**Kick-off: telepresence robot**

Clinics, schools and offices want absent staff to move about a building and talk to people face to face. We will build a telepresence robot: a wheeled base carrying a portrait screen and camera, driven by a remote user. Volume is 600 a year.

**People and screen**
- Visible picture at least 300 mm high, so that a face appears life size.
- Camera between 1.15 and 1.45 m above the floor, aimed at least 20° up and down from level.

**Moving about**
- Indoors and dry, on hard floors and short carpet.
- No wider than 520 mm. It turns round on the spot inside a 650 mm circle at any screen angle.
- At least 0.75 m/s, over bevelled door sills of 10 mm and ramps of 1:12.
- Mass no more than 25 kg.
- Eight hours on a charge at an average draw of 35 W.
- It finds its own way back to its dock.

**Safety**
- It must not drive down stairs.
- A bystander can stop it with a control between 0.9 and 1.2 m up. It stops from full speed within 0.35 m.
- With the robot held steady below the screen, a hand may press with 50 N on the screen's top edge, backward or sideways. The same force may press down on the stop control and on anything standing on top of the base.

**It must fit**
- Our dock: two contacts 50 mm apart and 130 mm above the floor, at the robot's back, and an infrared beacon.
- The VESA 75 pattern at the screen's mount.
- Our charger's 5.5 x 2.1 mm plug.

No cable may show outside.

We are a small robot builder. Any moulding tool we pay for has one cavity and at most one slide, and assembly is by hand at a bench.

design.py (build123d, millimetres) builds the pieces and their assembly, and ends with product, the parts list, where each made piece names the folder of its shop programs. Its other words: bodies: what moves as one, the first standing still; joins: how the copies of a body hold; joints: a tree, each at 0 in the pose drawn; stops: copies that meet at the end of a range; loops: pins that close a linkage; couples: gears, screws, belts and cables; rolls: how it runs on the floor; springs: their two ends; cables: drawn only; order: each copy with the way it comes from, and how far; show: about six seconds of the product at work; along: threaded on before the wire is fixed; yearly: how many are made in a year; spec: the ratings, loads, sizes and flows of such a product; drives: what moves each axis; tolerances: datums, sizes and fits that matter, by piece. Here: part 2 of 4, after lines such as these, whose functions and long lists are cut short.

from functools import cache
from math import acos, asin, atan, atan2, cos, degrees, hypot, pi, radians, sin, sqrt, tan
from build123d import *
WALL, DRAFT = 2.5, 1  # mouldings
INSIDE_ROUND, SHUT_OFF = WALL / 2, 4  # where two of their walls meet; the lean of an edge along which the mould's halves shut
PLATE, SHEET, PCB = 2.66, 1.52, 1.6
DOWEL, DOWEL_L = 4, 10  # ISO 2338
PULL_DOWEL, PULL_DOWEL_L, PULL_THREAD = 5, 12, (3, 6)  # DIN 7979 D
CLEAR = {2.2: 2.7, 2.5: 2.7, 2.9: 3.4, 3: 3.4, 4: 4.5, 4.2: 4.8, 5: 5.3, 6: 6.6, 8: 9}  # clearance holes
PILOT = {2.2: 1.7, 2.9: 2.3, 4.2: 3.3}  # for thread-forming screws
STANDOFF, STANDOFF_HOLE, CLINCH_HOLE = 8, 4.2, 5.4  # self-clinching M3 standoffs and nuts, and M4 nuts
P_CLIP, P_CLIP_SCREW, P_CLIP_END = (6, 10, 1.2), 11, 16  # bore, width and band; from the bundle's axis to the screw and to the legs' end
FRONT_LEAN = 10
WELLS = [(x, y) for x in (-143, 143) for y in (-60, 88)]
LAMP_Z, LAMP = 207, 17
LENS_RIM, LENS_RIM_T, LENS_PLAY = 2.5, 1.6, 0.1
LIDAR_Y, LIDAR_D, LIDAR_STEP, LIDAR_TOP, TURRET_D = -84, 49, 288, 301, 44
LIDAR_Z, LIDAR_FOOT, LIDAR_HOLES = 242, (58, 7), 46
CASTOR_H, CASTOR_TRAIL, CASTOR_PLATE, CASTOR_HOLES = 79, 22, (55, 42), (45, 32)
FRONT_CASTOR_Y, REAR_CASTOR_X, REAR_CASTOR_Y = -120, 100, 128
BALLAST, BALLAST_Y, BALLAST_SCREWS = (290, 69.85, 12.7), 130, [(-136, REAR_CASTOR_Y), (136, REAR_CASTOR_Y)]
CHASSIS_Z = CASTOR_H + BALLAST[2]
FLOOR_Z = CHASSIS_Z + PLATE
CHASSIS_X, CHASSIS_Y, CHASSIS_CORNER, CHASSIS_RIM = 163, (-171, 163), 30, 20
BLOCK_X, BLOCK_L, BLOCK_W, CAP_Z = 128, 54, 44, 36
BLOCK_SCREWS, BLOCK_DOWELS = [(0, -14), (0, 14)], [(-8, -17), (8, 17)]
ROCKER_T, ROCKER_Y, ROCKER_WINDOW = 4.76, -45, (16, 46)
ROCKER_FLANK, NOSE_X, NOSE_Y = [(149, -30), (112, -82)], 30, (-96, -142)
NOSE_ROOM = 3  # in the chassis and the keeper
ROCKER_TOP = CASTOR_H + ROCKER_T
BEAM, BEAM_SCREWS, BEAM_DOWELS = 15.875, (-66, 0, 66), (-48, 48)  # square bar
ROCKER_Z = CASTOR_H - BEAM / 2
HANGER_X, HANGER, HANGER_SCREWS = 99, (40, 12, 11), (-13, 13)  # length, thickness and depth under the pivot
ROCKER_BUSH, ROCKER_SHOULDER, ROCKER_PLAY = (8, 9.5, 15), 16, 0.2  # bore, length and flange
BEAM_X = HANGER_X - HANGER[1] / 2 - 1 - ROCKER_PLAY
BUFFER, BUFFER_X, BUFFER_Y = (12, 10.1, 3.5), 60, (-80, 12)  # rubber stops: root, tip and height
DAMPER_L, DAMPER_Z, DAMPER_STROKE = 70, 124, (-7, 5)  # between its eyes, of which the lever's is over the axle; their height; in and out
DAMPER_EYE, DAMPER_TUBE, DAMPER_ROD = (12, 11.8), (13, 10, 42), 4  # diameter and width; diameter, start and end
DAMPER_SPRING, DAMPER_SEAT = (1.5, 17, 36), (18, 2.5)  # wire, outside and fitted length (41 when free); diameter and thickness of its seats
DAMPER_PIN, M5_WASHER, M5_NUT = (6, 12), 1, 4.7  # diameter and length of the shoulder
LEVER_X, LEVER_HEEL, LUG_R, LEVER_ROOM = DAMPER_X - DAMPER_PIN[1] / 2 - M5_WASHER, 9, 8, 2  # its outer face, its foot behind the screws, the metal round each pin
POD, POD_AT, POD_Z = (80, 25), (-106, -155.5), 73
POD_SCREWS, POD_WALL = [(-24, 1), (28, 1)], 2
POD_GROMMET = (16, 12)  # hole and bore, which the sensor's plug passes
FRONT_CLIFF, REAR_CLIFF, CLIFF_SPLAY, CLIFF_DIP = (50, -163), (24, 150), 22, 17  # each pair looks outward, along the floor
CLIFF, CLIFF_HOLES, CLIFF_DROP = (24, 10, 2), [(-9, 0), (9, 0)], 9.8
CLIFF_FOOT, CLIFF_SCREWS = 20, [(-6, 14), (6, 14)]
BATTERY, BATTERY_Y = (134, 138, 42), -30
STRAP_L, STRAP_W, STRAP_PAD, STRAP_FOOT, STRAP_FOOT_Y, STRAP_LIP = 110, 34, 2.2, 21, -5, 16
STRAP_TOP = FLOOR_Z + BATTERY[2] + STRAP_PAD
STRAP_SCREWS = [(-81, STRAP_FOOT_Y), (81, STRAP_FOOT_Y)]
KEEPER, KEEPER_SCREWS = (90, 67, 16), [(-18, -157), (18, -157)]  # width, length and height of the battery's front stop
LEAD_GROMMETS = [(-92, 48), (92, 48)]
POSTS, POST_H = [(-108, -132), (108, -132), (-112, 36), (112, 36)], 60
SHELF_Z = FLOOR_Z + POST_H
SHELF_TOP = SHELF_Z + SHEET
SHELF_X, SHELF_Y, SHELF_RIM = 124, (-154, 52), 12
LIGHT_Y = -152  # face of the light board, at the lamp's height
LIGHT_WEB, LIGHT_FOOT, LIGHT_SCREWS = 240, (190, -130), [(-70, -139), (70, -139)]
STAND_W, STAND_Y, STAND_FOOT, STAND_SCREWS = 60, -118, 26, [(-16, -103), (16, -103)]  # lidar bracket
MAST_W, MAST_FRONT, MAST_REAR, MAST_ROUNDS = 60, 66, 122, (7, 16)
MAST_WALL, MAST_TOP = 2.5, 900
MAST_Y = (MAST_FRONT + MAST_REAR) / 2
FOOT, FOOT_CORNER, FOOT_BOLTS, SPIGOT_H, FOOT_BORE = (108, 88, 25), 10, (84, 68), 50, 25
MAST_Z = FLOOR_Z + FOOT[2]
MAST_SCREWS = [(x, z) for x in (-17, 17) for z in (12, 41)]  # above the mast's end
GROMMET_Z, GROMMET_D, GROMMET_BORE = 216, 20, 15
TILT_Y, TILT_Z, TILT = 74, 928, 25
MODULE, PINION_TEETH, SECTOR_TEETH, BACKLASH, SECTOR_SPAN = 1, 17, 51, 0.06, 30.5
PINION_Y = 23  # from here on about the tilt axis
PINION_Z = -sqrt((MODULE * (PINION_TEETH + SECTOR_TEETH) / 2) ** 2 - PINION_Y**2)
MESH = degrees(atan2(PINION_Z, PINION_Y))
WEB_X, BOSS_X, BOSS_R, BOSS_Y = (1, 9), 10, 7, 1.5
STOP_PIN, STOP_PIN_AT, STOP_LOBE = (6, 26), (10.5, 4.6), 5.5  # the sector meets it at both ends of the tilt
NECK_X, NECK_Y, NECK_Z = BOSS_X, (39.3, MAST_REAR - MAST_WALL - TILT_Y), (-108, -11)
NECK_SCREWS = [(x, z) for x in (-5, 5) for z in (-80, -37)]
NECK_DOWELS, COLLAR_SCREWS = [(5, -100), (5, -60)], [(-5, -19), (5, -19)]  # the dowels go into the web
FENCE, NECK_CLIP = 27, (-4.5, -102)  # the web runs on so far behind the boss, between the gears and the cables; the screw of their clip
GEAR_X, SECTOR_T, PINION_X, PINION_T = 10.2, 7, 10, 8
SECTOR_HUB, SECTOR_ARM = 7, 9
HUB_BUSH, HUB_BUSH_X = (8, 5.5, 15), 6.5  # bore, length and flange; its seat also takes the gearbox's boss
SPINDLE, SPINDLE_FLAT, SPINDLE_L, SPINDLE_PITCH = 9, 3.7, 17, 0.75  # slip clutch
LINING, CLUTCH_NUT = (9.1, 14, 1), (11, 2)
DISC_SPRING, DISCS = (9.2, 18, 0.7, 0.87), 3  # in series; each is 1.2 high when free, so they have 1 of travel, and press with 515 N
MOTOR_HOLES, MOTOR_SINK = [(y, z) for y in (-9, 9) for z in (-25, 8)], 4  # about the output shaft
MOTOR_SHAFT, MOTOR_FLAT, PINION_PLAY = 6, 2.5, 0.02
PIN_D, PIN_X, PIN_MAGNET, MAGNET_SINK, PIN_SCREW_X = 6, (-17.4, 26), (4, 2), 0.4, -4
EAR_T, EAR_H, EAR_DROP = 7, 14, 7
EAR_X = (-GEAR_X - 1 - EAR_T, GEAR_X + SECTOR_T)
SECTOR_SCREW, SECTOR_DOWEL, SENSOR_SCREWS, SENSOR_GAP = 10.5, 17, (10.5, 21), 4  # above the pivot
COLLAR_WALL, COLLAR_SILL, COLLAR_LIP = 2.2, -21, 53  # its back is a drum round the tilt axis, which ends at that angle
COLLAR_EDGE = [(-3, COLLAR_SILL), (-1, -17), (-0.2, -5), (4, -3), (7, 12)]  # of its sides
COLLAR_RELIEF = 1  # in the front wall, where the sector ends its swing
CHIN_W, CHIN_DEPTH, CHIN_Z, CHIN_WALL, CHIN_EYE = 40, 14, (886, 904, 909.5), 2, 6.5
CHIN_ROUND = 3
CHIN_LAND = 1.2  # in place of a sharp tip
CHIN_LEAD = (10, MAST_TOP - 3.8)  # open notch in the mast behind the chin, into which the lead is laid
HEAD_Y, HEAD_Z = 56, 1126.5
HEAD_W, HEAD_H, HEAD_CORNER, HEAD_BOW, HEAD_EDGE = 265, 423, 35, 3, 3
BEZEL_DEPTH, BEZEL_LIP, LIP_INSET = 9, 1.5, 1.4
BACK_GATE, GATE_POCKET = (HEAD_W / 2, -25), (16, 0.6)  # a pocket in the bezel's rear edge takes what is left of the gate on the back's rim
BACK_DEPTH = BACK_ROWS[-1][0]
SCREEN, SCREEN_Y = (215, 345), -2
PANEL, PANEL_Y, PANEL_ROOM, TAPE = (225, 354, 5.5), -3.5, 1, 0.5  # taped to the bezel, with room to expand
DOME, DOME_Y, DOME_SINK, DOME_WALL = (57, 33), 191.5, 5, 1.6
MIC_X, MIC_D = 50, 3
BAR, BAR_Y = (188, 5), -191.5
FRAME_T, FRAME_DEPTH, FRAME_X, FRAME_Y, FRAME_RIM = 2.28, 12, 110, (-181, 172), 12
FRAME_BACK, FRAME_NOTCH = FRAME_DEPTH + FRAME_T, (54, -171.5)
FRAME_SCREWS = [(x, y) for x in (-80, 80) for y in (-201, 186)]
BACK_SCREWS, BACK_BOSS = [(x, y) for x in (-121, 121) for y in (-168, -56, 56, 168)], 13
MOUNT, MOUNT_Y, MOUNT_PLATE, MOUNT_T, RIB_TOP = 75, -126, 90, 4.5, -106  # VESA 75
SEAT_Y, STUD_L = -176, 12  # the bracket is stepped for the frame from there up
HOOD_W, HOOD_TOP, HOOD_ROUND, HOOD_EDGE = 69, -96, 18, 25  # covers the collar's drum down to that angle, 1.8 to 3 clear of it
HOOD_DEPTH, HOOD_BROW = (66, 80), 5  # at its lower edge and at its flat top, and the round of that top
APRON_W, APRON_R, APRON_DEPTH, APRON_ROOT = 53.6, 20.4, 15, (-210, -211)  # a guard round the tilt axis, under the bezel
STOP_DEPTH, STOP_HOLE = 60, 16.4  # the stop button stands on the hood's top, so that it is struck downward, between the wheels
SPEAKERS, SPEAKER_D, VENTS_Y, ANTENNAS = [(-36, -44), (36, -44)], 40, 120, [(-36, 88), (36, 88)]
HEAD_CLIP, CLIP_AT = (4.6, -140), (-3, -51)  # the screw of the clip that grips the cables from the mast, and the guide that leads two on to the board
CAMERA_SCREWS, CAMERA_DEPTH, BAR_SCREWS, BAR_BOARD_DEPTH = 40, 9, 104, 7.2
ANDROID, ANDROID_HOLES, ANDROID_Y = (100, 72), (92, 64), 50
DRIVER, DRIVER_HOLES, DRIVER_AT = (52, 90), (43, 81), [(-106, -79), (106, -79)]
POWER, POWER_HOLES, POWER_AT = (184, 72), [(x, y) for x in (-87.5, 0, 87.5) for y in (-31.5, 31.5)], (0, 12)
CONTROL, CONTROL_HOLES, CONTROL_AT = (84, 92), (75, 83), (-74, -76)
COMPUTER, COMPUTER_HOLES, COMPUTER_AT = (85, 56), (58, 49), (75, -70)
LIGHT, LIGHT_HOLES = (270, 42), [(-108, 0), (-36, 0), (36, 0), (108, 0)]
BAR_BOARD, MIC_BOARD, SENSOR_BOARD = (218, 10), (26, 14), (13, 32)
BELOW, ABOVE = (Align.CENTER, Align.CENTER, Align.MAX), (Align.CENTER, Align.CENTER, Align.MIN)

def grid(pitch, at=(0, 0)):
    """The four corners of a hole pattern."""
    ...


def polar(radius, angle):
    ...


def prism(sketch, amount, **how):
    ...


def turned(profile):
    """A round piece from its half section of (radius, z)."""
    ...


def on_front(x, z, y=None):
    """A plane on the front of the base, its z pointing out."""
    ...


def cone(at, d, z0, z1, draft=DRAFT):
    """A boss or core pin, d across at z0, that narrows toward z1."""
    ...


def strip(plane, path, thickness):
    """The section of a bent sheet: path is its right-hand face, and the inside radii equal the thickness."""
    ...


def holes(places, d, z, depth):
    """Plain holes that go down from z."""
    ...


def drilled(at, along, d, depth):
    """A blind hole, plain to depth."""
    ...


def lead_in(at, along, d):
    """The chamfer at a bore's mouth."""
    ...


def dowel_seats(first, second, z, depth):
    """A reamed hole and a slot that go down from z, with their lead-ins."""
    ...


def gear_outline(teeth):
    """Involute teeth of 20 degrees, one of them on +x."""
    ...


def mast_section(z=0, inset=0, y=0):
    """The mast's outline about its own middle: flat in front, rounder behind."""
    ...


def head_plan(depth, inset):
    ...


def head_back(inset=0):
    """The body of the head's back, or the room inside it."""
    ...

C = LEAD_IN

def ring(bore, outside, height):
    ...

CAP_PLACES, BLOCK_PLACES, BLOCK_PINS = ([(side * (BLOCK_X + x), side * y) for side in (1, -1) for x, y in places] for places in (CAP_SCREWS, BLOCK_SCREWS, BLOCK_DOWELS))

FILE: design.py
BEAM_PLACES, BEAM_PINS, HANGERS = ([(x, ROCKER_Y) for x in row] for row in (BEAM_SCREWS, BEAM_DOWELS, (HANGER_X, -HANGER_X)))
HANGER_PLACES = [(x, y + step) for x, y in HANGERS for step in HANGER_SCREWS]
BUFFERS = [(x, y) for y in BUFFER_Y for x in (-BUFFER_X, BUFFER_X)]
FOOT_PLACES = grid(FOOT_BOLTS, (0, MAST_Y))
FRONT_BOLTS, REAR_BOLTS = FOOT_PLACES[::2], FOOT_PLACES[1::2]
POD_PLACES = [(POD_AT[0] + x, POD_AT[1] + y) for x, y in POD_SCREWS]
POD_LEAD = (POD_AT[0] + 9, POD_AT[1])
CLIFFS = [Pos(side * x, y, z) * Rot(0, 0, side * turn)  # front right, front left, rear right, rear left
          for (x, y), z, turn in ((FRONT_CLIFF, CHASSIS_Z, CLIFF_SPLAY), (REAR_CLIFF, CASTOR_H, 180 - CLIFF_SPLAY)) for side in (-1, 1)]
FRONT_CLIFF_SCREWS, REAR_CLIFF_SCREWS = ([tuple((at * Pos(*p)).position)[:2] for at in pair for p in CLIFF_SCREWS] for pair in (CLIFFS[:2], CLIFFS[2:]))
DRIVER_POSTS = [p for at in DRIVER_AT for p in grid(DRIVER_HOLES, at)]
SHELF_POSTS = [(POWER_AT[0] + x, POWER_AT[1] + y) for x, y in POWER_HOLES] + grid(CONTROL_HOLES, CONTROL_AT) + grid(COMPUTER_HOLES, COMPUTER_AT)
REAR_CASTOR_SCREWS = [p for side in (1, -1) for p in grid(CASTOR_HOLES, (side * REAR_CASTOR_X, REAR_CASTOR_Y))]
FRONT_CASTOR_SCREWS = grid(CASTOR_HOLES, (0, FRONT_CASTOR_Y))
HEAD_ROOM, CLIFF_THREAD, BEAM_THREAD, HANGER_THREAD = 14, 5, 13, 11


def nose_window(length):
    """The opening into which the rocker's nose rises."""
    with BuildSketch(Plane((0, NOSE_Y[1] - NOSE_ROOM, CHASSIS_Z))) as window:
        RectangleRounded(2 * (NOSE_X + NOSE_ROOM), length, 4, align=(Align.CENTER, Align.MIN))
    return prism(window.sketch, PLATE + SHEET)


def make_chassis():
    """A tray with three rims, and an ear on each side for a damper. The front is open for the battery."""
    bend, (front, rear), top = 2 * PLATE, CHASSIS_Y, CHASSIS_Z + CHASSIS_RIM
    half, length = CHASSIS_X - bend, rear - bend - front
    middle = front + length / 2
    with BuildPart() as chassis:
        with BuildSketch(Plane.XY.offset(CHASSIS_Z)):
            with Locations((0, middle)):
                RectangleRounded(2 * half, length, CHASSIS_CORNER)
        extrude(amount=PLATE)
        across = [(-CHASSIS_X, top), (-CHASSIS_X, CHASSIS_Z), (CHASSIS_X, CHASSIS_Z), (CHASSIS_X, top)]
        extrude(strip(Plane.XZ.offset(-middle), across, PLATE), length / 2 - CHASSIS_CORNER, both=True)
        extrude(strip(Plane.YZ, [(middle, CHASSIS_Z), (rear, CHASSIS_Z), (rear, top)], PLATE), half - CHASSIS_CORNER, both=True)
        with BuildSketch(Plane.YZ.offset(CHASSIS_X - PLATE), Plane.YZ.offset(-CHASSIS_X)):
            with Locations((DAMPER_L, DAMPER_Z)):
                Rectangle(2 * LUG_R, DAMPER_Z - top, align=(Align.CENTER, Align.MAX))
                Circle(LUG_R)
                Circle(CLEAR[5] / 2, mode=Mode.SUBTRACT)
        extrude(amount=PLATE)
        with BuildSketch(Plane.XY.offset(CHASSIS_Z)):  # slots for the rocker's levers
            with Locations(*[(side * (LEVER_X - PLATE), 0) for side in (-1, 1)]):
                RectangleRounded(2 * (PLATE + LEVER_ROOM), BLOCK_W + 4 * LEVER_ROOM, LEVER_ROOM)
        extrude(amount=PLATE, mode=Mode.SUBTRACT)
        add(nose_window(NOSE_Y[0] - NOSE_Y[1]), mode=Mode.SUBTRACT)
        for d, places in [(CLEAR[6], HANGER_PLACES + BALLAST_SCREWS), (DOWEL, HANGERS), (HEAD_ROOM, BLOCK_PLACES), (CLEAR[8], FOOT_PLACES), (CLEAR[4.2], WELLS), (CLEAR[4], POSTS),
                          (GROMMET_D, LEAD_GROMMETS), (STANDOFF_HOLE, DRIVER_POSTS), (3, FRONT_CLIFF_SCREWS), (CLEAR[2.9], POD_PLACES), (POD_GROMMET[0], [POD_LEAD]),
                          (CLINCH_HOLE, STRAP_SCREWS + KEEPER_SCREWS)]:
            add(holes(places, d, FLOOR_Z, PLATE), mode=Mode.SUBTRACT)
    return chassis.part


def make_ballast():
    """The seat of both rear castors, bolted to the mast's foot. It keeps the body's weight behind the rocker's pivot."""
    with BuildPart() as ballast:
        with Locations((0, BALLAST_Y, CASTOR_H)):
            Box(*BALLAST, align=ABOVE)
        for d, places in ((6, BALLAST_SCREWS), (4, REAR_CASTOR_SCREWS), (CLEAR[8], REAR_BOLTS)):
            add(holes(places, d, CHASSIS_Z, BALLAST[2]), mode=Mode.SUBTRACT)
        add(holes(REAR_CLIFF_SCREWS, 3, CASTOR_H + CLIFF_THREAD, CLIFF_THREAD), mode=Mode.SUBTRACT)
    return ballast.part


def make_rocker():
    """Carries both axle blocks and the front castor, and so shares the load between them on any floor."""
    half = [(ROCKER_FLANK[0][0], BLOCK_W / 2), *ROCKER_FLANK, *[(NOSE_X, y) for y in NOSE_Y]]
    with BuildPart() as rocker:
        with BuildSketch(Plane.XY.offset(CASTOR_H)) as outline:
            Polygon(*half[::-1], *[(-x, y) for x, y in half], align=None)
            fillet(outline.vertices(), 4)
            with Locations(*HANGERS):
                RectangleRounded(*ROCKER_WINDOW, 2, mode=Mode.SUBTRACT)
        extrude(amount=ROCKER_T)
        for d, places in ((CLEAR[6], BLOCK_PLACES + BEAM_PLACES), (DOWEL, BLOCK_PINS + BEAM_PINS), (4, FRONT_CASTOR_SCREWS)):
            add(holes(places, d, ROCKER_TOP, ROCKER_T), mode=Mode.SUBTRACT)
    return rocker.part


def make_rocker_lever():
    """Drawn on its underside, midway between the axle block's screws, which hold it. It rises through the chassis to the damper's eye."""
    face, eye = LEVER_X - BLOCK_X, (0, DAMPER_Z - ROCKER_TOP)
    with BuildSketch(Plane.YZ) as outline:
        with BuildLine():
            Polyline((BLOCK_W / 2, 3 * PLATE), (BLOCK_W / 2, 0), (-BLOCK_W / 2, 0), (-BLOCK_W / 2, 3 * PLATE))
            CenterArc(eye, LUG_R, 0, 180)
        make_hull()
        with Locations(eye):
            Circle(CLEAR[5] / 2, mode=Mode.SUBTRACT)
    with BuildPart() as lever:
        extrude(strip(Plane.XZ, [(-LEVER_HEEL, 0), (face, 0), (face, eye[1] + 2 * LUG_R)], PLATE), BLOCK_W / 2, both=True)
        add(prism(outline.sketch, BLOCK_L, both=True), mode=Mode.INTERSECT)
        add(holes(BLOCK_SCREWS, CLEAR[6], PLATE, PLATE), mode=Mode.SUBTRACT)
    return lever.part


def make_rocker_beam():
    """Drawn about the rocker's axis. It stiffens the plate, and takes a shoulder screw in each end."""
    with BuildPart() as beam:
        Box(2 * BEAM_X, BEAM, BEAM)
        add(holes([(x, 0) for x in BEAM_SCREWS], 6, BEAM / 2, BEAM), mode=Mode.SUBTRACT)
        add(dowel_seats(*[(x, 0) for x in BEAM_DOWELS], BEAM / 2, BEAM), mode=Mode.SUBTRACT)
        add([drilled((side * BEAM_X, 0, 0), (-side, 0, 0), 6, BEAM_THREAD) for side in (-1, 1)], mode=Mode.SUBTRACT)
    return beam.part


HANGER_TOP, HANGER_DOWEL = CHASSIS_Z - ROCKER_Z, DOWEL_L - PLATE


def hanger_outline():
    with BuildSketch() as outline:
        with Locations((0, HANGER_TOP)):
            Rectangle(HANGER[0], HANGER_TOP + HANGER[2], align=(Align.CENTER, Align.MAX))
        fillet(outline.vertices().group_by(Axis.Y)[0], 14)
    return outline.sketch


def make_rocker_hanger():
    """Drawn about the rocker's axis, on its inner face. It hangs under the chassis and holds a bush."""
    seat, middle = ROCKER_BUSH[0] + 2, HANGER[1] / 2
    with BuildPart() as hanger:
        extrude(hanger_outline(), HANGER[1], dir=(0, 0, -1))
        add([*holes([(0, 0)], seat, 0, HANGER[1]), lead_in((0, 0, 0), (0, 0, -1), seat)], mode=Mode.SUBTRACT)
        add([drilled((x, HANGER_TOP, -middle), (0, -1, 0), 6, HANGER_THREAD) for x in HANGER_SCREWS], mode=Mode.SUBTRACT)
        add(drilled((0, HANGER_TOP, -middle), (0, -1, 0), DOWEL, HANGER_DOWEL + 1), mode=Mode.SUBTRACT)
    return hanger.part


CLIFF_FACE = Plane((0, *polar(CLIFF_DROP, CLIFF_DIP - 90)), (1, 0, 0), (0, *polar(1, 180 + CLIFF_DIP)))


def make_cliff_bracket():
    """Drawn under its seat. It aims a sensor toward -y and a little down."""
    with BuildPart() as bracket:
        extrude(strip(Plane.YZ, [(CLIFF_FOOT, 0), (0, 0), polar(CLIFF_DROP + CLIFF[1] / 2, CLIFF_DIP - 90)], SHEET), CLIFF[0] / 2, both=True)
        add(holes(CLIFF_SCREWS, CLEAR[3], 0, SHEET), mode=Mode.SUBTRACT)
        add([drilled(CLIFF_FACE.from_local_coords(at), -CLIFF_FACE.z_dir, 2.5, SHEET) for at in CLIFF_HOLES], mode=Mode.SUBTRACT)
    return bracket.part


def make_battery_strap():
    """A tunnel that guides the pack and holds it down by its pad, with a lip behind it."""
    x, y, top = BATTERY[0] / 2 + 1, BATTERY[1] / 2 + 0.5, STRAP_TOP
    foot, edge, skirt = x + SHEET + STRAP_FOOT, FLOOR_Z + SHEET, FLOOR_Z + 5 * SHEET
    with BuildPart() as strap:
        extrude(strip(Plane.XZ.offset(-BATTERY_Y), [(-x, skirt), (-x, top), (x, top), (x, skirt)], SHEET), STRAP_L / 2, both=True)
        for leg in ([(-foot, FLOOR_Z), (-x, FLOOR_Z), (-x, skirt)], [(x, skirt), (x, FLOOR_Z), (foot, FLOOR_Z)]):
            extrude(strip(Plane.XZ.offset(-STRAP_FOOT_Y), leg, SHEET), STRAP_W / 2, both=True)
        lip = [(BATTERY_Y, top), (BATTERY_Y + y, top), (BATTERY_Y + y, top - STRAP_LIP)]
        extrude(strip(Plane.YZ, lip, SHEET), STRAP_W / 2, both=True)
        add(holes(STRAP_SCREWS, CLEAR[4], edge, SHEET), mode=Mode.SUBTRACT)
    return strap.part


def make_battery_keeper():
    """With its two screws out, the pack slides forward from under the shelf."""
    width, length, height = KEEPER
    face = BATTERY_Y - BATTERY[1] / 2 - 0.5
    with BuildPart() as keeper:
        extrude(strip(Plane.YZ, [(face - length, FLOOR_Z), (face, FLOOR_Z), (face, FLOOR_Z + height)], SHEET), width / 2, both=True)
        add(holes(KEEPER_SCREWS, CLEAR[4], FLOOR_Z + SHEET, SHEET), mode=Mode.SUBTRACT)
        add(nose_window(30), mode=Mode.SUBTRACT)
    return keeper.part


def make_shelf():
    top = SHELF_Z + SHELF_RIM
    with BuildPart() as shelf:
        section = [(-SHELF_X, top), (-SHELF_X, SHELF_Z), (SHELF_X, SHELF_Z), (SHELF_X, top)]
        extrude(strip(Plane.XZ.offset(-SHELF_Y[0]), section, SHEET), SHELF_Y[1] - SHELF_Y[0], dir=(0, 1, 0))
        add(holes(POSTS + LIGHT_SCREWS + STAND_SCREWS, CLEAR[4], SHELF_TOP, SHEET) + holes(SHELF_POSTS, STANDOFF_HOLE, SHELF_TOP, SHEET), mode=Mode.SUBTRACT)
    return shelf.part


LIGHT_PLANE = on_front(0, LAMP_Z + 2, LIGHT_Y).offset(-PCB)  # the light board's back


def make_light_bracket():
    back = LIGHT_PLANE.offset(-STANDOFF)
    face = back.offset(SHEET)
    top = face.from_local_coords((0, 14))
    heel = top.Y - (top.Z - SHELF_TOP) * tan(radians(FRONT_LEAN))
    with BuildPart() as bracket:
        extrude(strip(Plane.YZ, [(top.Y, top.Z), (heel, SHELF_TOP), (LIGHT_FOOT[1], SHELF_TOP)], SHEET), LIGHT_FOOT[0] / 2, both=True)
        with BuildSketch(back):
            RectangleRounded(LIGHT_WEB, 28, 4)
        extrude(amount=SHEET)
        with BuildSketch(back):
            with Locations(*LIGHT_HOLES):
                Circle(STANDOFF_HOLE / 2)
            with Locations((0, -22)):
                SlotOverall(120, 26)
        extrude(amount=SHEET, mode=Mode.SUBTRACT)
        add(holes(LIGHT_SCREWS, CLINCH_HOLE, SHELF_TOP + SHEET, SHEET), mode=Mode.SUBTRACT)
    return bracket.part


LIDAR_SCREWS = grid((LIDAR_HOLES, LIDAR_HOLES), (0, LIDAR_Y))


def make_lidar_bracket():
    with BuildPart() as bracket:
        section = [(LIDAR_Y + STAND_W / 2, LIDAR_Z), (STAND_Y, LIDAR_Z), (STAND_Y, SHELF_TOP), (STAND_Y + STAND_FOOT, SHELF_TOP)]
        extrude(strip(Plane.YZ, section, SHEET), STAND_W / 2, both=True)
        add(holes(LIDAR_SCREWS, STANDOFF_HOLE, LIDAR_Z, SHEET) + holes(STAND_SCREWS, CLINCH_HOLE, SHELF_TOP + SHEET, SHEET), mode=Mode.SUBTRACT)
    return bracket.part


def board(size, places=(), hole=3.2, corner=3, thickness=PCB):
    with BuildPart() as plate:
        with BuildSketch():
            RectangleRounded(*size, corner)
            if places:
                with Locations(*places):
                    Circle(hole / 2, mode=Mode.SUBTRACT)
        extrude(amount=thickness)
    return plate.part


def make_driver_board():
    return board(DRIVER, grid(DRIVER_HOLES))


def make_power_board():
    return board(POWER, POWER_HOLES)


def make_control_board():
    return board(CONTROL, grid(CONTROL_HOLES))


def make_visor_light_board():
    return board(LIGHT, LIGHT_HOLES)


# ================================================================ mast and neck
SPIGOT_PLAY, SPIGOT_LEAD, MAST_THREAD = 0.2, 1, 12
SPIGOT_FRONT = MAST_FRONT + MAST_WALL + SPIGOT_PLAY - MAST_Y


def make_mast_foot():
    """Drawn on its underside: a flange, and a spigot for the mast."""
    height = FOOT[2]
    with BuildPart() as foot:
        with BuildSketch():
            RectangleRounded(*FOOT[:2], FOOT_CORNER)
        extrude(amount=height)
        extrude(mast_section(height, MAST_WALL + SPIGOT_PLAY), SPIGOT_H)
        chamfer(foot.edges().group_by(Axis.Z)[-1], SPIGOT_LEAD)
        add(holes([(0, 0)], FOOT_BORE, height + SPIGOT_H, height + SPIGOT_H) + holes(grid(FOOT_BOLTS), 8, height, height), mode=Mode.SUBTRACT)
        add([drilled((x, SPIGOT_FRONT, height + z), (0, 1, 0), 6, MAST_THREAD) for x, z in MAST_SCREWS], mode=Mode.SUBTRACT)
    return foot.part


MAST_L, MAST_HALF = MAST_TOP - MAST_Z, (MAST_REAR - MAST_FRONT) / 2
MAST_FRONT_HOLES = [(CLEAR[6], x, z) for x, z in MAST_SCREWS] + [(GROMMET_D, 0, GROMMET_Z - MAST_Z), (CHIN_LEAD[0], 0, CHIN_LEAD[1] - MAST_Z)]
MAST_REAR_HOLES = [(d, x, TILT_Z + z - MAST_Z) for d, places in ((CLEAR[4], NECK_SCREWS), (PULL_DOWEL, NECK_DOWELS)) for x, z in places]


def make_mast():
    with BuildPart() as mast:
        extrude(mast_section(), MAST_L)
        extrude(mast_section(0, MAST_WALL), MAST_L, mode=Mode.SUBTRACT)
        add([drilled((x, -MAST_HALF, z), (0, 1, 0), d, MAST_WALL + 1) for d, x, z in MAST_FRONT_HOLES], mode=Mode.SUBTRACT)
        add([drilled((x, MAST_HALF, z), (0, -1, 0), d, MAST_WALL + 1) for d, x, z in MAST_REAR_HOLES], mode=Mode.SUBTRACT)
    return mast.part


MOTOR_PLACES = [(PINION_Y + y, PINION_Z + z) for y, z in MOTOR_HOLES]
NECK_THREAD, MOTOR_SINK_D, BUSH_SEAT, BUSH_SINK_D = 7.5, 6, HUB_BUSH[0] + 2, HUB_BUSH[2] + 1
NECK_DOWEL_DEPTH = PULL_DOWEL_L - MAST_WALL + 1

BOSS_AT, LOBE_AT = Vector(BOSS_Y, 0), Vector(*STOP_PIN_AT)
BOSS_LINE, BOSS_SPREAD = degrees(atan2(LOBE_AT.Y, LOBE_AT.X - BOSS_Y)), degrees(acos((BOSS_R - STOP_LOBE) / (LOBE_AT - BOSS_AT).length))
SET_SCREW_WAY = (0, *polar(1, BOSS_LINE + BOSS_SPREAD))  # square to the boss's top


def boss_tangent(side):
    way = Vector(*polar(1, BOSS_LINE + side * BOSS_SPREAD))
    return [LOBE_AT + way * STOP_LOBE, BOSS_AT + way * BOSS_R]


def neck_boss():
    """The outline round the pivot pin and the stop pin."""
    with BuildSketch(Plane.YZ) as boss:
        Polygon(*boss_tangent(1), *boss_tangent(-1)[::-1], align=None)
        for middle, radius in ((BOSS_AT, BOSS_R), (LOBE_AT, STOP_LOBE)):
            with Locations((middle.X, middle.Y)):
                Circle(radius)
    return boss.sketch


def neck_web():
    """The web's outline, from the back up to the fence and the boss."""
    (_, rear), (bottom, top), (lobe, boss) = NECK_Y, NECK_Z, boss_tangent(1)
    with BuildSketch(Plane.YZ.offset(WEB_X[0])) as web:
        crest, throat = lobe + (lobe - boss).normalized() * FENCE, (8, top - 6)
        Polygon((rear, bottom), (rear, top), crest, boss, BOSS_AT + Vector(*polar(BOSS_R, 210)), throat, (8, -56), (30, bottom), align=None)
        for corner, radius in ((throat, 8), (crest, 3)):
            fillet(web.vertices().sort_by_distance(corner)[0], radius)
        with Locations((BOSS_Y, 0)):
            Circle(BOSS_R)
    return web.sketch


def make_neck_block():
    """A back that is dowelled and screwed into the mast, a web for the tilt motor, and a boss for the pivot pin and the stop pin.
    The gears run on the web's left, and the head's cables on its right."""
    (inner, rear), (bottom, top) = NECK_Y, NECK_Z
    with BuildPart() as block:
        extrude(neck_web(), WEB_X[1] - WEB_X[0], dir=(1, 0, 0))
        extrude(neck_boss(), BOSS_X, both=True)
        with Locations((0, inner, bottom)):
            Box(2 * NECK_X, rear - inner, top - bottom, align=(Align.CENTER, Align.MIN, Align.MIN))
        bore = lambda y, z, d, x=-NECK_X: drilled((x, y, z), (1, 0, 0), d, 2 * NECK_X)
        add([bore(0, 0, PIN_D), bore(*STOP_PIN_AT, STOP_PIN[0]), bore(PINION_Y, PINION_Z, BUSH_SEAT)] + [bore(y, z, CLEAR[3]) for y, z in MOTOR_PLACES], mode=Mode.SUBTRACT)
        add([bore(y, z, MOTOR_SINK_D, WEB_X[1] - MOTOR_SINK) for y, z in MOTOR_PLACES] + [bore(PINION_Y, PINION_Z, BUSH_SINK_D, HUB_BUSH_X)], mode=Mode.SUBTRACT)
        add([lead_in((BOSS_X, 0, 0), (-1, 0, 0), PIN_D), lead_in((BOSS_X, *STOP_PIN_AT), (-1, 0, 0), STOP_PIN[0]), lead_in((HUB_BUSH_X, PINION_Y, PINION_Z), (-1, 0, 0), BUSH_SEAT)], mode=Mode.SUBTRACT)
        add([drilled((x, rear, z), (0, -1, 0), d, NECK_THREAD) for d, places in ((4, [*NECK_SCREWS, NECK_CLIP]), (3, COLLAR_SCREWS)) for x, z in places], mode=Mode.SUBTRACT)
        add([drilled((x, rear, z), (0, -1, 0), PULL_DOWEL, NECK_DOWEL_DEPTH) for x, z in NECK_DOWELS], mode=Mode.SUBTRACT)
        add(drilled((PIN_SCREW_X, 0, 0), SET_SCREW_WAY, 3, 2 * BOSS_R), mode=Mode.SUBTRACT)
    return block.part


def flatted(radius, flat):
    """A shaft's section, with its flat toward +x."""
    with BuildSketch() as section:
        Circle(radius)
        with Locations((flat, 0)):
            Rectangle(radius, 2 * radius, align=(Align.MIN, Align.CENTER), mode=Mode.SUBTRACT)
    return section.sketch


# The slip clutch, from the hub's flange outward: sintered lining, pinion, lining, keyed washer, disc springs and nut.
# The nut is set to slip at 1.8 N m (2 faces x 0.3 x 515 N x 5.85 mm), which is 5.4 N m at the head and under the 2.4 that the gearbox bears, and locked with thread locker.
# With 0.1 worn off each lining it still holds 4.5 N m, twice what the tilted head asks in a stop. The teeth run on a dry film, so no grease comes near.
HUB_X = PINION_X - LINING[2]
WASHER_AT = 2 * LINING[2] + PINION_T
SPRING_AT = WASHER_AT + SHEET

NUT_AT = SPRING_AT + DISCS * DISC_SPRING[3]
HUB_END, HUB_BACK, HUB_RELIEF = HUB_BUSH_X + 1.2 - HUB_BUSH[1] - HUB_X, HUB_BUSH_X + 1.2 - HUB_X, (MOTOR_SHAFT + 0.1, 2)
JOURNAL_R, SPINDLE_R = HUB_BUSH[0] / 2 - 0.015, SPINDLE / 2 - 0.015
HUB_JOURNAL = [(JOURNAL_R - 0.3, HUB_END), (JOURNAL_R, HUB_END + 0.3), (JOURNAL_R, HUB_BACK), (LINING[1] / 2, HUB_BACK)]
HUB_SPINDLE = [(SPINDLE_R - C, SPINDLE_L), (SPINDLE_R, SPINDLE_L - C), (SPINDLE_R, 0), (LINING[1] / 2, 0)]


def make_clutch_hub():
    """It sits on the motor's flatted shaft. Its journal runs in a bush, which takes the tooth force off that shaft."""
    with BuildPart() as hub:
        add(turned([(0, HUB_END), *HUB_JOURNAL, *HUB_SPINDLE[::-1], (0, SPINDLE_L)]))
        extrude(flatted(MOTOR_SHAFT / 2 + PINION_PLAY, MOTOR_FLAT + PINION_PLAY), SPINDLE_L, both=True, mode=Mode.SUBTRACT)
        add(drilled((0, 0, HUB_END), (0, 0, 1), *HUB_RELIEF), mode=Mode.SUBTRACT)
        with Locations((SPINDLE_FLAT, 0, WASHER_AT - 0.5)):
            Box(SPINDLE, SPINDLE, SPINDLE_L, align=(Align.MIN, Align.CENTER, Align.MIN), mode=Mode.SUBTRACT)
    return hub.part


def make_clutch_washer():
    with BuildPart() as washer:
        with BuildSketch():
            Circle(DISC_SPRING[1] / 2 + 0.25)
            add(flatted(SPINDLE / 2 + 0.1, SPINDLE_FLAT + 0.1), mode=Mode.SUBTRACT)
        extrude(amount=SHEET)
    return washer.part


def make_pinion():
    """It turns on the clutch hub's spindle when the linings slip."""
    with BuildPart() as pinion:
        extrude(gear_outline(PINION_TEETH), PINION_T, dir=(0, 0, 1))
        add(holes([(0, 0)], SPINDLE, PINION_T, PINION_T), mode=Mode.SUBTRACT)
    return pinion.part


SECTOR_HOLES = [polar(r, 90 - MESH) for r in (SECTOR_SCREW, SECTOR_DOWEL)]
SECTOR_BORE = PIN_D + 2


def sector_blank():
    """The sector before its teeth are cut: a fan on +x, a hub, and an arm for a screw and a dowel."""
    tip = MODULE * (SECTOR_TEETH / 2 + 1)
    with BuildSketch() as blank:
        with BuildLine():
            ends = [polar(tip, side * SECTOR_SPAN) for side in (-1, 1)]
            ThreePointArc(ends[0], (tip, 0), ends[1])
            Polyline(ends[1], (0, 0), ends[0])
        make_face()
        Circle(SECTOR_HUB)
        SlotCenterPoint(Vector(*SECTOR_HOLES[1]) / 2, SECTOR_HOLES[1], SECTOR_ARM)
        corners = [v for v in blank.vertices() if abs(hypot(v.X, v.Y) - SECTOR_HUB) < 0.01 and abs(v.Y) > 1]
        fillet(corners, 3.5)
    return blank.sketch


def make_sector_gear():
    with BuildPart() as sector:
        with BuildSketch():
            add(sector_blank())
            add(gear_outline(SECTOR_TEETH), mode=Mode.INTERSECT)
        extrude(amount=SECTOR_T, dir=(0, 0, 1))
        for at, d in zip([(0, 0), *SECTOR_HOLES], (SECTOR_BORE, 3, DOWEL)):
            add(holes([at], d, SECTOR_T, SECTOR_T), mode=Mode.SUBTRACT)
        add(lead_in((0, 0, SECTOR_T), (0, 0, -1), SECTOR_BORE), mode=Mode.SUBTRACT)
    return sector.part


PIN_R = PIN_D / 2 - 0.015
PIN_PROFILE = [(PIN_R - 0.3, PIN_X[0]), (PIN_R, PIN_X[0] + 0.3), (PIN_R, PIN_X[1] - C), (PIN_R - C, PIN_X[1])]


def make_pivot_pin():
    """Hardened and ground. The recess centres the tilt sensor's magnet, which stands proud of the steel."""
    r, floor = PIN_MAGNET[0] / 2 + 0.05, PIN_X[0] + MAGNET_SINK
    return turned([(0, floor), (r, floor), (r, PIN_X[0]), *PIN_PROFILE, (0, PIN_X[1])])


PIVOT_IN_HEAD = (TILT_Z - HEAD_Z, HEAD_Y - TILT_Y)  # y, z
MOUNT_HOLES = grid((MOUNT, MOUNT), (0, MOUNT_Y))


def bracket_ribs():
    with BuildSketch(Plane.XY.offset(-FRAME_DEPTH)) as ribs:
        with Locations(*[(x, PIVOT_IN_HEAD[0] - EAR_DROP) for x in EAR_X]):
            Rectangle(EAR_T, RIB_TOP - PIVOT_IN_HEAD[0] + EAR_DROP, align=(Align.MIN, Align.MIN))
    return ribs.sketch


def bracket_outline():
    with BuildSketch(Plane.XY.offset(-FRAME_DEPTH)) as outline:
        with Locations((0, MOUNT_Y)):
            RectangleRounded(MOUNT_PLATE, MOUNT_PLATE, 6)
        add(bracket_ribs())
        fillet([v for v in outline.vertices() if abs(v.Y - MOUNT_Y + MOUNT_PLATE / 2) < 0.01 and abs(v.X) < 30], 4.5)
    return outline.sketch


EAR_HOLES = [(0, 0, PIN_D + 2), (1, 0, PIN_D + 2), *((0, up, 3) for up in SENSOR_SCREWS), (1, SECTOR_SCREW, CLEAR[3]), (1, SECTOR_DOWEL, DOWEL)]  # ear, height above the pivot, diameter


def make_head_bracket():
    """A plate with the VESA 75 pattern, and two ribs that run on as the hinge's ears."""
    y, z = PIVOT_IN_HEAD
    with BuildPart() as bracket:
        extrude(bracket_outline(), FRAME_T + MOUNT_T, dir=(0, 0, -1))
        extrude(bracket_ribs(), EAR_H, dir=(0, 0, -1))
        with Locations((0, SEAT_Y, -FRAME_BACK)):
            Box(2 * MOUNT_PLATE, 2 * MOUNT_PLATE, FRAME_T, align=(Align.CENTER, Align.MIN, Align.MIN), mode=Mode.SUBTRACT)
        add(holes(MOUNT_HOLES, CLEAR[4], -FRAME_BACK, MOUNT_T) + holes([HEAD_CLIP], 4, -FRAME_BACK, MOUNT_T), mode=Mode.SUBTRACT)
        add([drilled((EAR_X[k], y + up, z), (1, 0, 0), d, EAR_T) for k, up, d in EAR_HOLES], mode=Mode.SUBTRACT)
    return bracket.part


def collar_body(inset=0):
    """The mast's section, carried on up with draft and then round the tilt axis."""
    bottom, front, rear, half = MAST_TOP - TILT_Z, MAST_FRONT - TILT_Y + inset, MAST_REAR - TILT_Y - inset, MAST_W / 2 - inset
    radius, lean, end = rear * cos(radians(DRAFT)) + bottom * sin(radians(DRAFT)), tan(radians(DRAFT)), COLLAR_LIP + 25
    with BuildPart() as body:
        with BuildSketch(Plane.YZ):
            with BuildLine():
                ThreePointArc(polar(radius, DRAFT), polar(radius, end / 2), polar(radius, end))
                Polyline(polar(radius, end), (0, 0), (front - bottom * lean, 0), (front, bottom), (rear, bottom), polar(radius, DRAFT))
            make_face()
        extrude(amount=half + 1, both=True)
        with BuildSketch(Plane.XZ):
            Polygon((-half, bottom), (half, bottom), (half - 100 * lean, bottom + 100), (100 * lean - half, bottom + 100), align=None)
        extrude(amount=100, both=True, mode=Mode.INTERSECT)
        sides = [edge for edge in body.edges() if abs(edge.center().X) > 1 and edge.center().Z > bottom + 1]
        fillet([edge for edge in sides if hypot(edge.center().Y, edge.center().Z) > radius - 1], MAST_ROUNDS[1] - inset)
        fillet([edge for edge in body.edges() if abs(edge.center().X) > 1 and edge.center().Y < front + 1 and edge.center().Z > bottom + 1], MAST_ROUNDS[0] - inset)
    return body.part


def collar_mouth():
    """The room in which the head's lower edge, its frame and its ears swing."""
    with BuildSketch(Plane.YZ) as side:
        lip = [polar(radius, COLLAR_LIP) for radius in (35, 70)]
        Polygon((-40, COLLAR_SILL), *COLLAR_EDGE, *lip, (-40, lip[1][1]), align=None)
    return prism(side.sketch, 60, both=True)


def collar_relief():
    with BuildSketch(Plane.XY.offset(MAST_TOP - TILT_Z)) as relief:
        with Locations((GEAR_X + SECTOR_T / 2, MAST_FRONT - TILT_Y + COLLAR_WALL - COLLAR_RELIEF)):
            RectangleRounded(SECTOR_T + 4, 4, 1.2, align=(Align.CENTER, Align.MIN))
    return prism(relief.sketch, COLLAR_SILL + TILT_Z - MAST_TOP, taper=DRAFT)


def collar_holes():
    return [drilled((x, NECK_Y[1] - 2, z), (0, 1, 0), CLEAR[3], 7) for x, z in COLLAR_SCREWS]


def make_neck_collar():
    with BuildPart() as collar:
        add(collar_body())
        add(collar_body(COLLAR_WALL), mode=Mode.SUBTRACT)
        add(collar_mouth(), mode=Mode.SUBTRACT)
        add(collar_relief(), mode=Mode.SUBTRACT)
        add(collar_holes(), mode=Mode.SUBTRACT)
    return collar.part


CHIN_SLOPE = degrees(atan2(CHIN_Z[1] - CHIN_Z[0], CHIN_DEPTH))
CHIN_SILL = TILT_Z + COLLAR_SILL - CHIN_Z[0]
CHIN_RISE = (CHIN_DEPTH - CHIN_WALL) * tan(radians(SHUT_OFF))
CHIN_ROOF = [(0, CHIN_SILL - CHIN_RISE / 2), (CHIN_WALL - CHIN_DEPTH, CHIN_SILL + CHIN_RISE / 2)]  # from the mast to the lip, under the head
CHIN_MIDDLE = (-CHIN_DEPTH / 2, (CHIN_Z[1] - CHIN_Z[0]) / 2)


def chin_body(inset=0):
    """Drawn from its lower tip on the mast's face; with inset, the room inside."""
    top, front = CHIN_Z[2] - CHIN_Z[0], inset - CHIN_DEPTH
    tip = inset / cos(radians(CHIN_SLOPE))
    knee = tip - front * tan(radians(CHIN_SLOPE))
    upper = [(0, CHIN_SILL - inset)] if inset else [*CHIN_ROOF, (front + CHIN_WALL, top), (front, top)]
    land = CHIN_LAND * tan(radians(CHIN_SLOPE))
    lower = [(0, tip)] if inset else [(-CHIN_LAND, land), (0, land)]
    with BuildPart() as body:
        with BuildSketch(Plane.YZ):
            Polygon(*lower, *upper, (front, knee), align=None)
        extrude(amount=CHIN_W, both=True)
        with BuildSketch(Plane.XY.offset(-1)):
            half, lean = CHIN_W / 2 - inset, 20 * tan(radians(1.5))
            Polygon((half, 0), (-half, 0), (lean - half, -20), (half - lean, -20), align=None)
        extrude(amount=40, mode=Mode.INTERSECT)
        fillet(body.edges().sort_by(SortBy.LENGTH).filter_by(lambda edge: abs((edge % 0).Y) > 0.3 and abs((edge % 0).Z) > 0.3)[-2:], CHIN_ROUND - inset)
    return body.part


def chin_eye():
    return Solid.make_cone(CHIN_EYE / 2 + 0.3, CHIN_EYE / 2, 17, Plane((0, -17, CHIN_MIDDLE[1] + 0.5), z_dir=(0, 1, 0)))


def make_camera_chin():
    with BuildPart() as chin:
        add(chin_body())
        add(chin_body(CHIN_WALL), mode=Mode.SUBTRACT)
        add(chin_eye(), mode=Mode.SUBTRACT)
    return chin.part


# ================================================================ head
def bezel_body(inset=0):
    """A drafted rim whose front edge is rounded; with inset, the room inside."""
    radius = max(HEAD_EDGE - inset, 0.8)
    edge = inset + (BEZEL_DEPTH - inset - radius) * tan(radians(DRAFT))
    rounding = [head_plan(inset + radius - up, edge + radius - out) for out, up in (polar(radius, a) for a in (0, 30, 60, 90))]
    with BuildPart() as body:
        loft([head_plan(BEZEL_DEPTH, inset), rounding[0]])
        loft(rounding)
    return body.part


CAMERA_PLACES = [(-CAMERA_SCREWS, DOME_Y), (CAMERA_SCREWS, DOME_Y)]
BAR_PLACES = [(-BAR_SCREWS, BAR_Y), (BAR_SCREWS, BAR_Y)]
DOME_B = hypot(DOME[1] / 2, DOME_SINK)
DOME_A = DOME_B * DOME[0] / DOME[1]


def apron(inset=0):
    """The guard that closes the gap under the bezel at every tilt; with inset, the room inside."""
    (y, z), half, lean = PIVOT_IN_HEAD, APRON_W / 2 - inset, APRON_DEPTH * tan(radians(DRAFT))
    with BuildPart() as body:
        with BuildSketch(Plane.YZ):
            Polygon((APRON_ROOT[0] + inset, 0), (y - 30, 0), (y - 30, -APRON_DEPTH), (APRON_ROOT[1] + inset, -APRON_DEPTH), align=None)
            with Locations((y, z)):
                Circle(APRON_R - inset, mode=Mode.INTERSECT)
        extrude(amount=half + 1, both=True)
        with BuildSketch(Plane.XZ):
            Polygon((-half, -APRON_DEPTH), (half, -APRON_DEPTH), (half - lean, 0), (lean - half, 0), align=None)
        extrude(amount=HEAD_H, mode=Mode.INTERSECT)
    return body.part


def gate_pocket():
    length, depth = GATE_POCKET
    with BuildPart() as pocket:
        with BuildSketch(Plane.YZ.offset(BACK_GATE[0])):
            with Locations((BACK_GATE[1], -BEZEL_DEPTH)):
                Trapezoid(length + 2 * depth, depth, 45, align=(Align.CENTER, Align.MIN))
        extrude(amount=LIP_INSET, both=True)
    return pocket.part


def make_bezel():
    root = sqrt(1 - ((DOME_SINK - WALL) / DOME_B) ** 2)
    with BuildPart() as bezel:
        add(bezel_body())
        add(bezel_body(WALL), mode=Mode.SUBTRACT)
        with BuildSketch(Plane.XY.offset(-BEZEL_DEPTH)):  # the lip that locates the back
            add(head_plan(0, LIP_INSET))
            add(head_plan(0, WALL), mode=Mode.SUBTRACT)
        extrude(amount=-BEZEL_LIP)
        add(gate_pocket(), mode=Mode.SUBTRACT)
        add(apron())
        add(apron(WALL), mode=Mode.SUBTRACT)
        for places, screw, depth in ((FRAME_SCREWS, 2.9, FRAME_DEPTH), (BACK_SCREWS, 2.9, BACK_BOSS), (CAMERA_PLACES, 2.2, CAMERA_DEPTH), (BAR_PLACES, 2.2, BAR_BOARD_DEPTH)):
            add([cone(at, 2.15 * screw, -WALL, -depth) for at in places])
            add([cone(at, PILOT[screw] + 0.1, -depth, -1.7, 0.5) for at in places], mode=Mode.SUBTRACT)
        with BuildSketch(Plane.XY.offset(-WALL)):  # ribs that locate the display
            with Locations(*grid((PANEL[0] + 2 * PANEL_ROOM + 1.6, 220), (0, PANEL_Y))):
                Rectangle(1.5, 30)
            with Locations(*grid((190, PANEL[1] + 2 * PANEL_ROOM + 1.6), (0, PANEL_Y))):
                Rectangle(16, 1.5)
        extrude(amount=-3, taper=DRAFT)
        with BuildSketch():
            with Locations((0, SCREEN_Y)):
                RectangleRounded(SCREEN[0] + 2 * PANEL_ROOM, SCREEN[1] + 2 * PANEL_ROOM, 1 + PANEL_ROOM)
            with Locations((0, DOME_Y)):
                Ellipse(DOME_A * root + 0.1, DOME_B * root + 0.1)
            with Locations((MIC_X, DOME_Y)):
                Circle(MIC_D / 2)
            with Locations((0, BAR_Y)):
                SlotOverall(BAR[0] + 2 * LENS_PLAY, BAR[1] + 2 * LENS_PLAY)
        extrude(amount=-WALL, mode=Mode.SUBTRACT)
    return bezel.part


HOOD_FOOT = PIVOT_IN_HEAD[0] + (HOOD_DEPTH[0] + PIVOT_IN_HEAD[1]) * tan(radians(HOOD_EDGE))
HOOD_BACK = Plane((0, HOOD_TOP, -HOOD_DEPTH[1]), (1, 0, 0), (0, HOOD_DEPTH[1] - HOOD_DEPTH[0], HOOD_TOP - HOOD_FOOT))  # its z points in
HOOD_END = Plane((0, *PIVOT_IN_HEAD), z_dir=(0, *polar(1, HOOD_EDGE)))
STOP_SEAT = Plane((0, HOOD_TOP - (STOP_DEPTH - BEZEL_DEPTH) * tan(radians(DRAFT)), -STOP_DEPTH), (1, 0, 0), (0, *polar(1, -DRAFT)))


def hood(inset=0):
    """The hood over the neck, before its lower end is cut; with inset, the room inside, which is also the opening for the collar."""
    back = HOOD_BACK.offset(inset)
    with BuildPart() as body:
        with BuildSketch(Plane((0, HOOD_TOP - inset, -BEZEL_DEPTH))):
            Rectangle(HOOD_W - 2 * inset, 160, align=(Align.CENTER, Align.MAX))
        extrude(amount=-HOOD_DEPTH[1], taper=DRAFT)
        split(bisect_by=back)
        fillet(body.faces().filter_by(back)[0].edges().sort_by(SortBy.LENGTH)[-2:], HOOD_ROUND - inset)
        fillet(body.faces().sort_by(Axis.Y)[-1].edges().sort_by(Axis.Z)[:-1], HOOD_BROW - inset)
    return body.part


def stop_hole(reach=WALL):
    """It lies square to the mould's draw, for a slide."""
    return drilled(STOP_SEAT.origin - (0, WALL + 1, 0), (0, 1, 0), STOP_HOLE, WALL + 1 + reach)


def screw_wells():
    return [cone(at, 8, -BACK_BOSS - 2 - 28, -BACK_BOSS - 2) for at in BACK_SCREWS]


def make_head_back():
    floor = WALL - BACK_DEPTH
    with BuildPart() as posts:
        add([cone(at, 11.6, -BACK_BOSS - 30, -BACK_BOSS) for at in BACK_SCREWS])
        add(head_back(WALL / 2), mode=Mode.INTERSECT)
    with BuildPart() as back:
        add(hood())
        split(bisect_by=HOOD_END)
        add(head_back())
        fillet(back.edges(Select.NEW).filter_by(lambda edge: abs(edge.center().X) > 1 or edge.center().Y > HOOD_FOOT), INSIDE_ROUND)
        add(head_back(WALL), mode=Mode.SUBTRACT)
        add(hood(WALL), mode=Mode.SUBTRACT)
        add(stop_hole(), mode=Mode.SUBTRACT)
        extrude(head_plan(BEZEL_DEPTH, 1.25), BEZEL_LIP + 0.3, dir=(0, 0, -1), mode=Mode.SUBTRACT)
        add(posts.part)
        add(screw_wells(), mode=Mode.SUBTRACT)
        add(holes(BACK_SCREWS, CLEAR[2.9], -BACK_BOSS, 2), mode=Mode.SUBTRACT)
        with BuildSketch(Plane.XY.offset(floor)):
            with Locations(*SPEAKERS):
                Circle(SPEAKER_D / 2 + 1.6)
                Circle(SPEAKER_D / 2 + 0.15, mode=Mode.SUBTRACT)
        extrude(amount=2)
        with BuildSketch(Plane.XY.offset(floor)):
            for x, y in SPEAKERS:
                for step in range(-12, 13, 4):
                    with Locations((x, y + step)):
                        SlotOverall(2 * sqrt(16.5**2 - step**2), 1.8)
            with Locations((0, VENTS_Y)):
                with GridLocations(7, 0, 15, 1):
                    SlotOverall(24, 2.5, rotation=90)
        extrude(amount=-WALL, mode=Mode.SUBTRACT)
    return back.part


def dome_body(inset=0):
    with BuildPart() as body:
        with BuildSketch(Plane.XY.offset(-DOME_SINK)):
            Ellipse(DOME_A - inset, DOME_B - inset)
            split(bisect_by=Plane.XZ.reverse())
        revolve(axis=Axis((0, 0, -DOME_SINK), (1, 0, 0)))
    return body.part


def make_camera_dome():
    with BuildPart() as dome:
        add(dome_body())
        split(bisect_by=Plane.XY.offset(-WALL - LENS_RIM_T))
        with BuildSketch(Plane.XY.offset(-WALL)):
            RectangleRounded(2 * DOME_A + 10, 22, 4)
        extrude(amount=-LENS_RIM_T)
        add(dome_body(DOME_WALL), mode=Mode.SUBTRACT)
    return dome.part


def make_light_bar():
    with BuildPart() as bar:
        with BuildSketch():
            SlotOverall(*BAR)
        extrude(amount=-WALL)
        with BuildSketch(Plane.XY.offset(-WALL)):
            SlotOverall(BAR[0] + 4, BAR[1] + 4)
        extrude(amount=-LENS_RIM_T)
    return bar.part


ANDROID_POSTS = grid(ANDROID_HOLES, (0, ANDROID_Y))


def make_head_frame():
    (bottom, top), rim = FRAME_Y, -FRAME_DEPTH - FRAME_RIM
    with BuildPart() as frame:
        section = [(FRAME_X, rim), (FRAME_X, -FRAME_DEPTH), (-FRAME_X, -FRAME_DEPTH), (-FRAME_X, rim)]
        extrude(strip(Plane.XZ.offset(-bottom), section, FRAME_T), top - bottom, dir=(0, 1, 0))
        with BuildSketch(Plane.XY.offset(-FRAME_BACK)):
            with Locations(*[(x, y - 12 * y / abs(y)) for x, y in FRAME_SCREWS]):
                RectangleRounded(16, 34, 4)
        extrude(amount=FRAME_T)
        with BuildSketch(Plane.XY.offset(-FRAME_BACK)):
            with Locations((0, -20), (0, 128)):
                RectangleRounded(120, 44, 10)
            with Locations((0, FRAME_NOTCH[1])):  # clears the bracket's ears and the tilt sensor
                RectangleRounded(FRAME_NOTCH[0], 20, 2, align=(Align.CENTER, Align.MAX))
        extrude(amount=FRAME_T, mode=Mode.SUBTRACT)
        for d, places in ((CLEAR[2.9], FRAME_SCREWS), (4, MOUNT_HOLES), (CLEAR[6], [HEAD_CLIP]), (STANDOFF_HOLE, ANDROID_POSTS)):
            add(holes(places, d, -FRAME_DEPTH, FRAME_T), mode=Mode.SUBTRACT)
    return frame.part


def make_bar_light_board():
    return board(BAR_BOARD, [(-BAR_SCREWS, 0), (BAR_SCREWS, 0)], CLEAR[2.2], 2)


MIC_PORT, MIC_HOLE = (-8, 0), 0.5


def make_microphone_board():
    return board(MIC_BOARD, [MIC_PORT], MIC_HOLE, 2)


SENSOR_CHIP = (-1, 6 - SENSOR_BOARD[1] / 2)
SENSOR_HOLES = [(SENSOR_CHIP[0], SENSOR_CHIP[1] + up) for up in SENSOR_SCREWS]


def make_tilt_sensor_board():
    return board(SENSOR_BOARD, SENSOR_HOLES, corner=2)


# ================================================================ bought parts
HEADS = {  # diameter, height and key of each head
    "ISO4762": {3: (5.5, 3, 2.5), 6: (10, 6, 5), 8: (13, 8, 6)},
    "ISO7380": {3: (5.7, 1.65, 2), 4: (7.6, 2.2, 2.5), 6: (10.5, 3.3, 4)},
    "ISO7045": {2.5: (5, 2.1, 0), 3: (5.6, 2.4, 0)},
    "TAPPING": {2.2: (4.2, 1.8, 0), 2.9: (5.5, 2.4, 0), 4.2: (8, 3.5, 0)},
}
SCREWS = {  # each metric screw is put in with thread locker, which is not listed as a join
    "Side cover screw": "ISO7380 M3x10", "Hall board screw": "ISO7045 M2.5x6", "Axle cap screw": "ISO4762 M6x30", "Axle block screw": "ISO7380 M6x16",
    "Rocker beam screw": "ISO7380 M6x12", "Rocker hanger screw": "ISO7380 M6x12", "Ballast screw": "ISO7380 M6x12", "Front castor screw": "ISO7380 M4x6",
    "Rear castor screw": "ISO7380 M4x10", "Foot bolt": "ISO4762 M8x20", "Rear foot bolt": "ISO4762 M8x30", "Mast screw": "ISO7380 M6x12", "Strap screw": "ISO7380 M4x6",
    "Keeper screw": "ISO7380 M4x8", "Post screw": "ISO7380 M4x10", "Shelf screw": "ISO7380 M4x10", "Bracket screw": "ISO7380 M4x6", "Driver screw": "ISO4762 M3x8",
    "Board screw": "ISO7045 M3x6", "Light board screw": "ISO7045 M3x6", "Cliff sensor screw": "ISO7045 M2.5x4", "Cliff bracket screw": "ISO7380 M3x4", "Lidar screw": "ISO7045 M3x10",
    "Pod screw": "TAPPING 2.9x9.5", "Shell screw": "TAPPING 4.2x16", "Deck screw": "TAPPING 2.9x9.5", "Deck insert screw": "TAPPING 2.9x16", "Visor screw": "TAPPING 2.9x9.5",
    "Fan screw": "ISO7380 M3x16", "Neck screw": "ISO7380 M4x8", "Collar screw": "ISO7380 M3x8", "Tilt motor screw": "ISO4762 M3x8", "Sector screw": "ISO7380 M3x12",
    "Tilt sensor screw": "ISO7380 M3x10", "Frame screw": "TAPPING 2.9x9.5", "Back screw": "TAPPING 2.9x9.5", "Camera screw": "TAPPING 2.2x6.5", "Bar board screw": "TAPPING 2.2x6.5",
    "Android screw": "ISO7045 M3x6", "P-clip screw": "ISO7380 M4x8",
}


@cache
def standard_screw(size):
    kind, sizes = size.split()
    d, length = map(float, sizes.lstrip("M").split("x"))
    head, height, key = HEADS[kind][d]
    point = [(0, -length), (0.1 * d, -length), (d / 2, 0.8 * d - length)] if kind == "TAPPING" else [(0, -length), (0.38 * d, -length), (d / 2, 0.12 * d - length)]
    r = head / 2
    cap = {"ISO4762": [(r, 0.9 * height), (0.9 * r, height)], "ISO7380": [(r, 0.15 * height), (0.8 * r, 0.6 * height), (0.45 * r, height)]}.get(kind, [(r, 0.5 * height), (0.6 * r, height)])
    with BuildPart() as part:
        add(turned([*point, (d / 2, 0), (r, 0), *cap, (0, height)]))
        with BuildSketch(Plane.XY.offset(height)):
            if key:
                RegularPolygon(key / 2, 6, major_radius=False)
            else:
                Rectangle(0.9 * d, 0.22 * d)
                Rectangle(0.22 * d, 0.9 * d)
        extrude(amount=-0.55 * height, mode=Mode.SUBTRACT)
    return part.part


def screw(name):
    return standard_screw(SCREWS[name])


def hexagon(flats, height, bore):
    with BuildPart() as part:
        with BuildSketch():
            RegularPolygon(flats / 2, 6, major_radius=False)
            Circle(bore / 2, mode=Mode.SUBTRACT)
        extrude(amount=height)
    return part.part


SHOULDER_SCREWS = {6: (5, 9.5, (3.86, 2.4), (10, 4.5), 3), 8: (6, 11, (4.58, 2.6), (13, 5.5), 4)}  # ISO 7379: thread, its length, neck, head and key


def shoulder_screw(d, length):
    thread_d, reach, (neck, neck_l), (head, height), key = SHOULDER_SCREWS[d]
    r, ground, top = thread_d / 2, d / 2 - 0.01, length + height
    with BuildPart() as part:
        add(turned([(0, -reach), (0.8 * r, -reach), (r, 0.2 * r - reach), (r, -neck_l), (neck / 2, -neck_l), (neck / 2, 0), (ground, 0), (ground, length), (head / 2, length), (head / 2, top), (0, top)]))
        with BuildSketch(Plane.XY.offset(top)):
            RegularPolygon(key / 2, 6, major_radius=False)
        extrude(amount=-0.6 * height, mode=Mode.SUBTRACT)
    return part.part


SPRING_FROM = (DAMPER_L - DAMPER_SPRING[2]) / 2
PISTON, PISTON_AT = (10, 4), 22  # diameter and thickness, and its place as drawn


def damper_end(profile, eye_at):
    """Turned about the damper's axis, with an eye across it."""
    with BuildPart() as end:
        add(turned(profile))
        with Locations(Location((0, 0, eye_at), (0, 90, 0))):
            Cylinder(DAMPER_EYE[0] / 2, DAMPER_EYE[1])
            Cylinder(DAMPER_PIN[0] / 2 + 0.02, DAMPER_EYE[1], mode=Mode.SUBTRACT)
    return end.part


def make_damper_body():
    """Drawn from its eye, with the spring's collar."""
    (tube, start, end), (seat, thickness), bore, gland = DAMPER_TUBE, DAMPER_SEAT, PISTON[0] / 2 + 0.05, DAMPER_ROD / 2 + 0.05
    floor, roof = PISTON_AT + DAMPER_STROKE[0], PISTON_AT + PISTON[1] + DAMPER_STROKE[1]
    outside = [(0, 0), (4, 0), (4, start - 2), (tube / 2, start), (tube / 2, SPRING_FROM - thickness), (seat / 2, SPRING_FROM - thickness), (seat / 2, SPRING_FROM), (tube / 2, SPRING_FROM), (tube / 2, end)]
    return damper_end([*outside, (gland, end), (gland, roof), (bore, roof), (bore, floor), (0, floor)], 0)


def make_damper_rod():
    """With its piston, the spring's seat and its eye."""
    (seat, thickness), r, face, pilot = DAMPER_SEAT, DAMPER_ROD / 2, SPRING_FROM + DAMPER_SPRING[2], DAMPER_TUBE[0] / 2
    piston = [(0, PISTON_AT), (PISTON[0] / 2, PISTON_AT), (PISTON[0] / 2, PISTON_AT + PISTON[1]), (r, PISTON_AT + PISTON[1])]
    return damper_end([*piston, (r, face - 2), (pilot, face - 2), (pilot, face), (seat / 2, face), (seat / 2, face + thickness), (4, face + thickness), (4, DAMPER_L), (0, DAMPER_L)], DAMPER_L)


def make_damper_spring():
    wire, outside, length = DAMPER_SPRING
    return ring(outside - 2 * wire, outside, length)


def make_pull_dowel():
    """A screw in its tapped end draws it out."""
    r, (d, depth) = PULL_DOWEL / 2 + 0.005, PULL_THREAD
    return turned([(0, depth), (d / 2, depth), (d / 2, 0), (r - 0.3, 0), (r, 0.3), (r, PULL_DOWEL_L - 1.5), (r - 0.4, PULL_DOWEL_L), (0, PULL_DOWEL_L)])


P_CLIP_AXIS, P_CLIP_LEGS = P_CLIP[0] / 2 + P_CLIP[2], 2 * P_CLIP[2] + 0.2
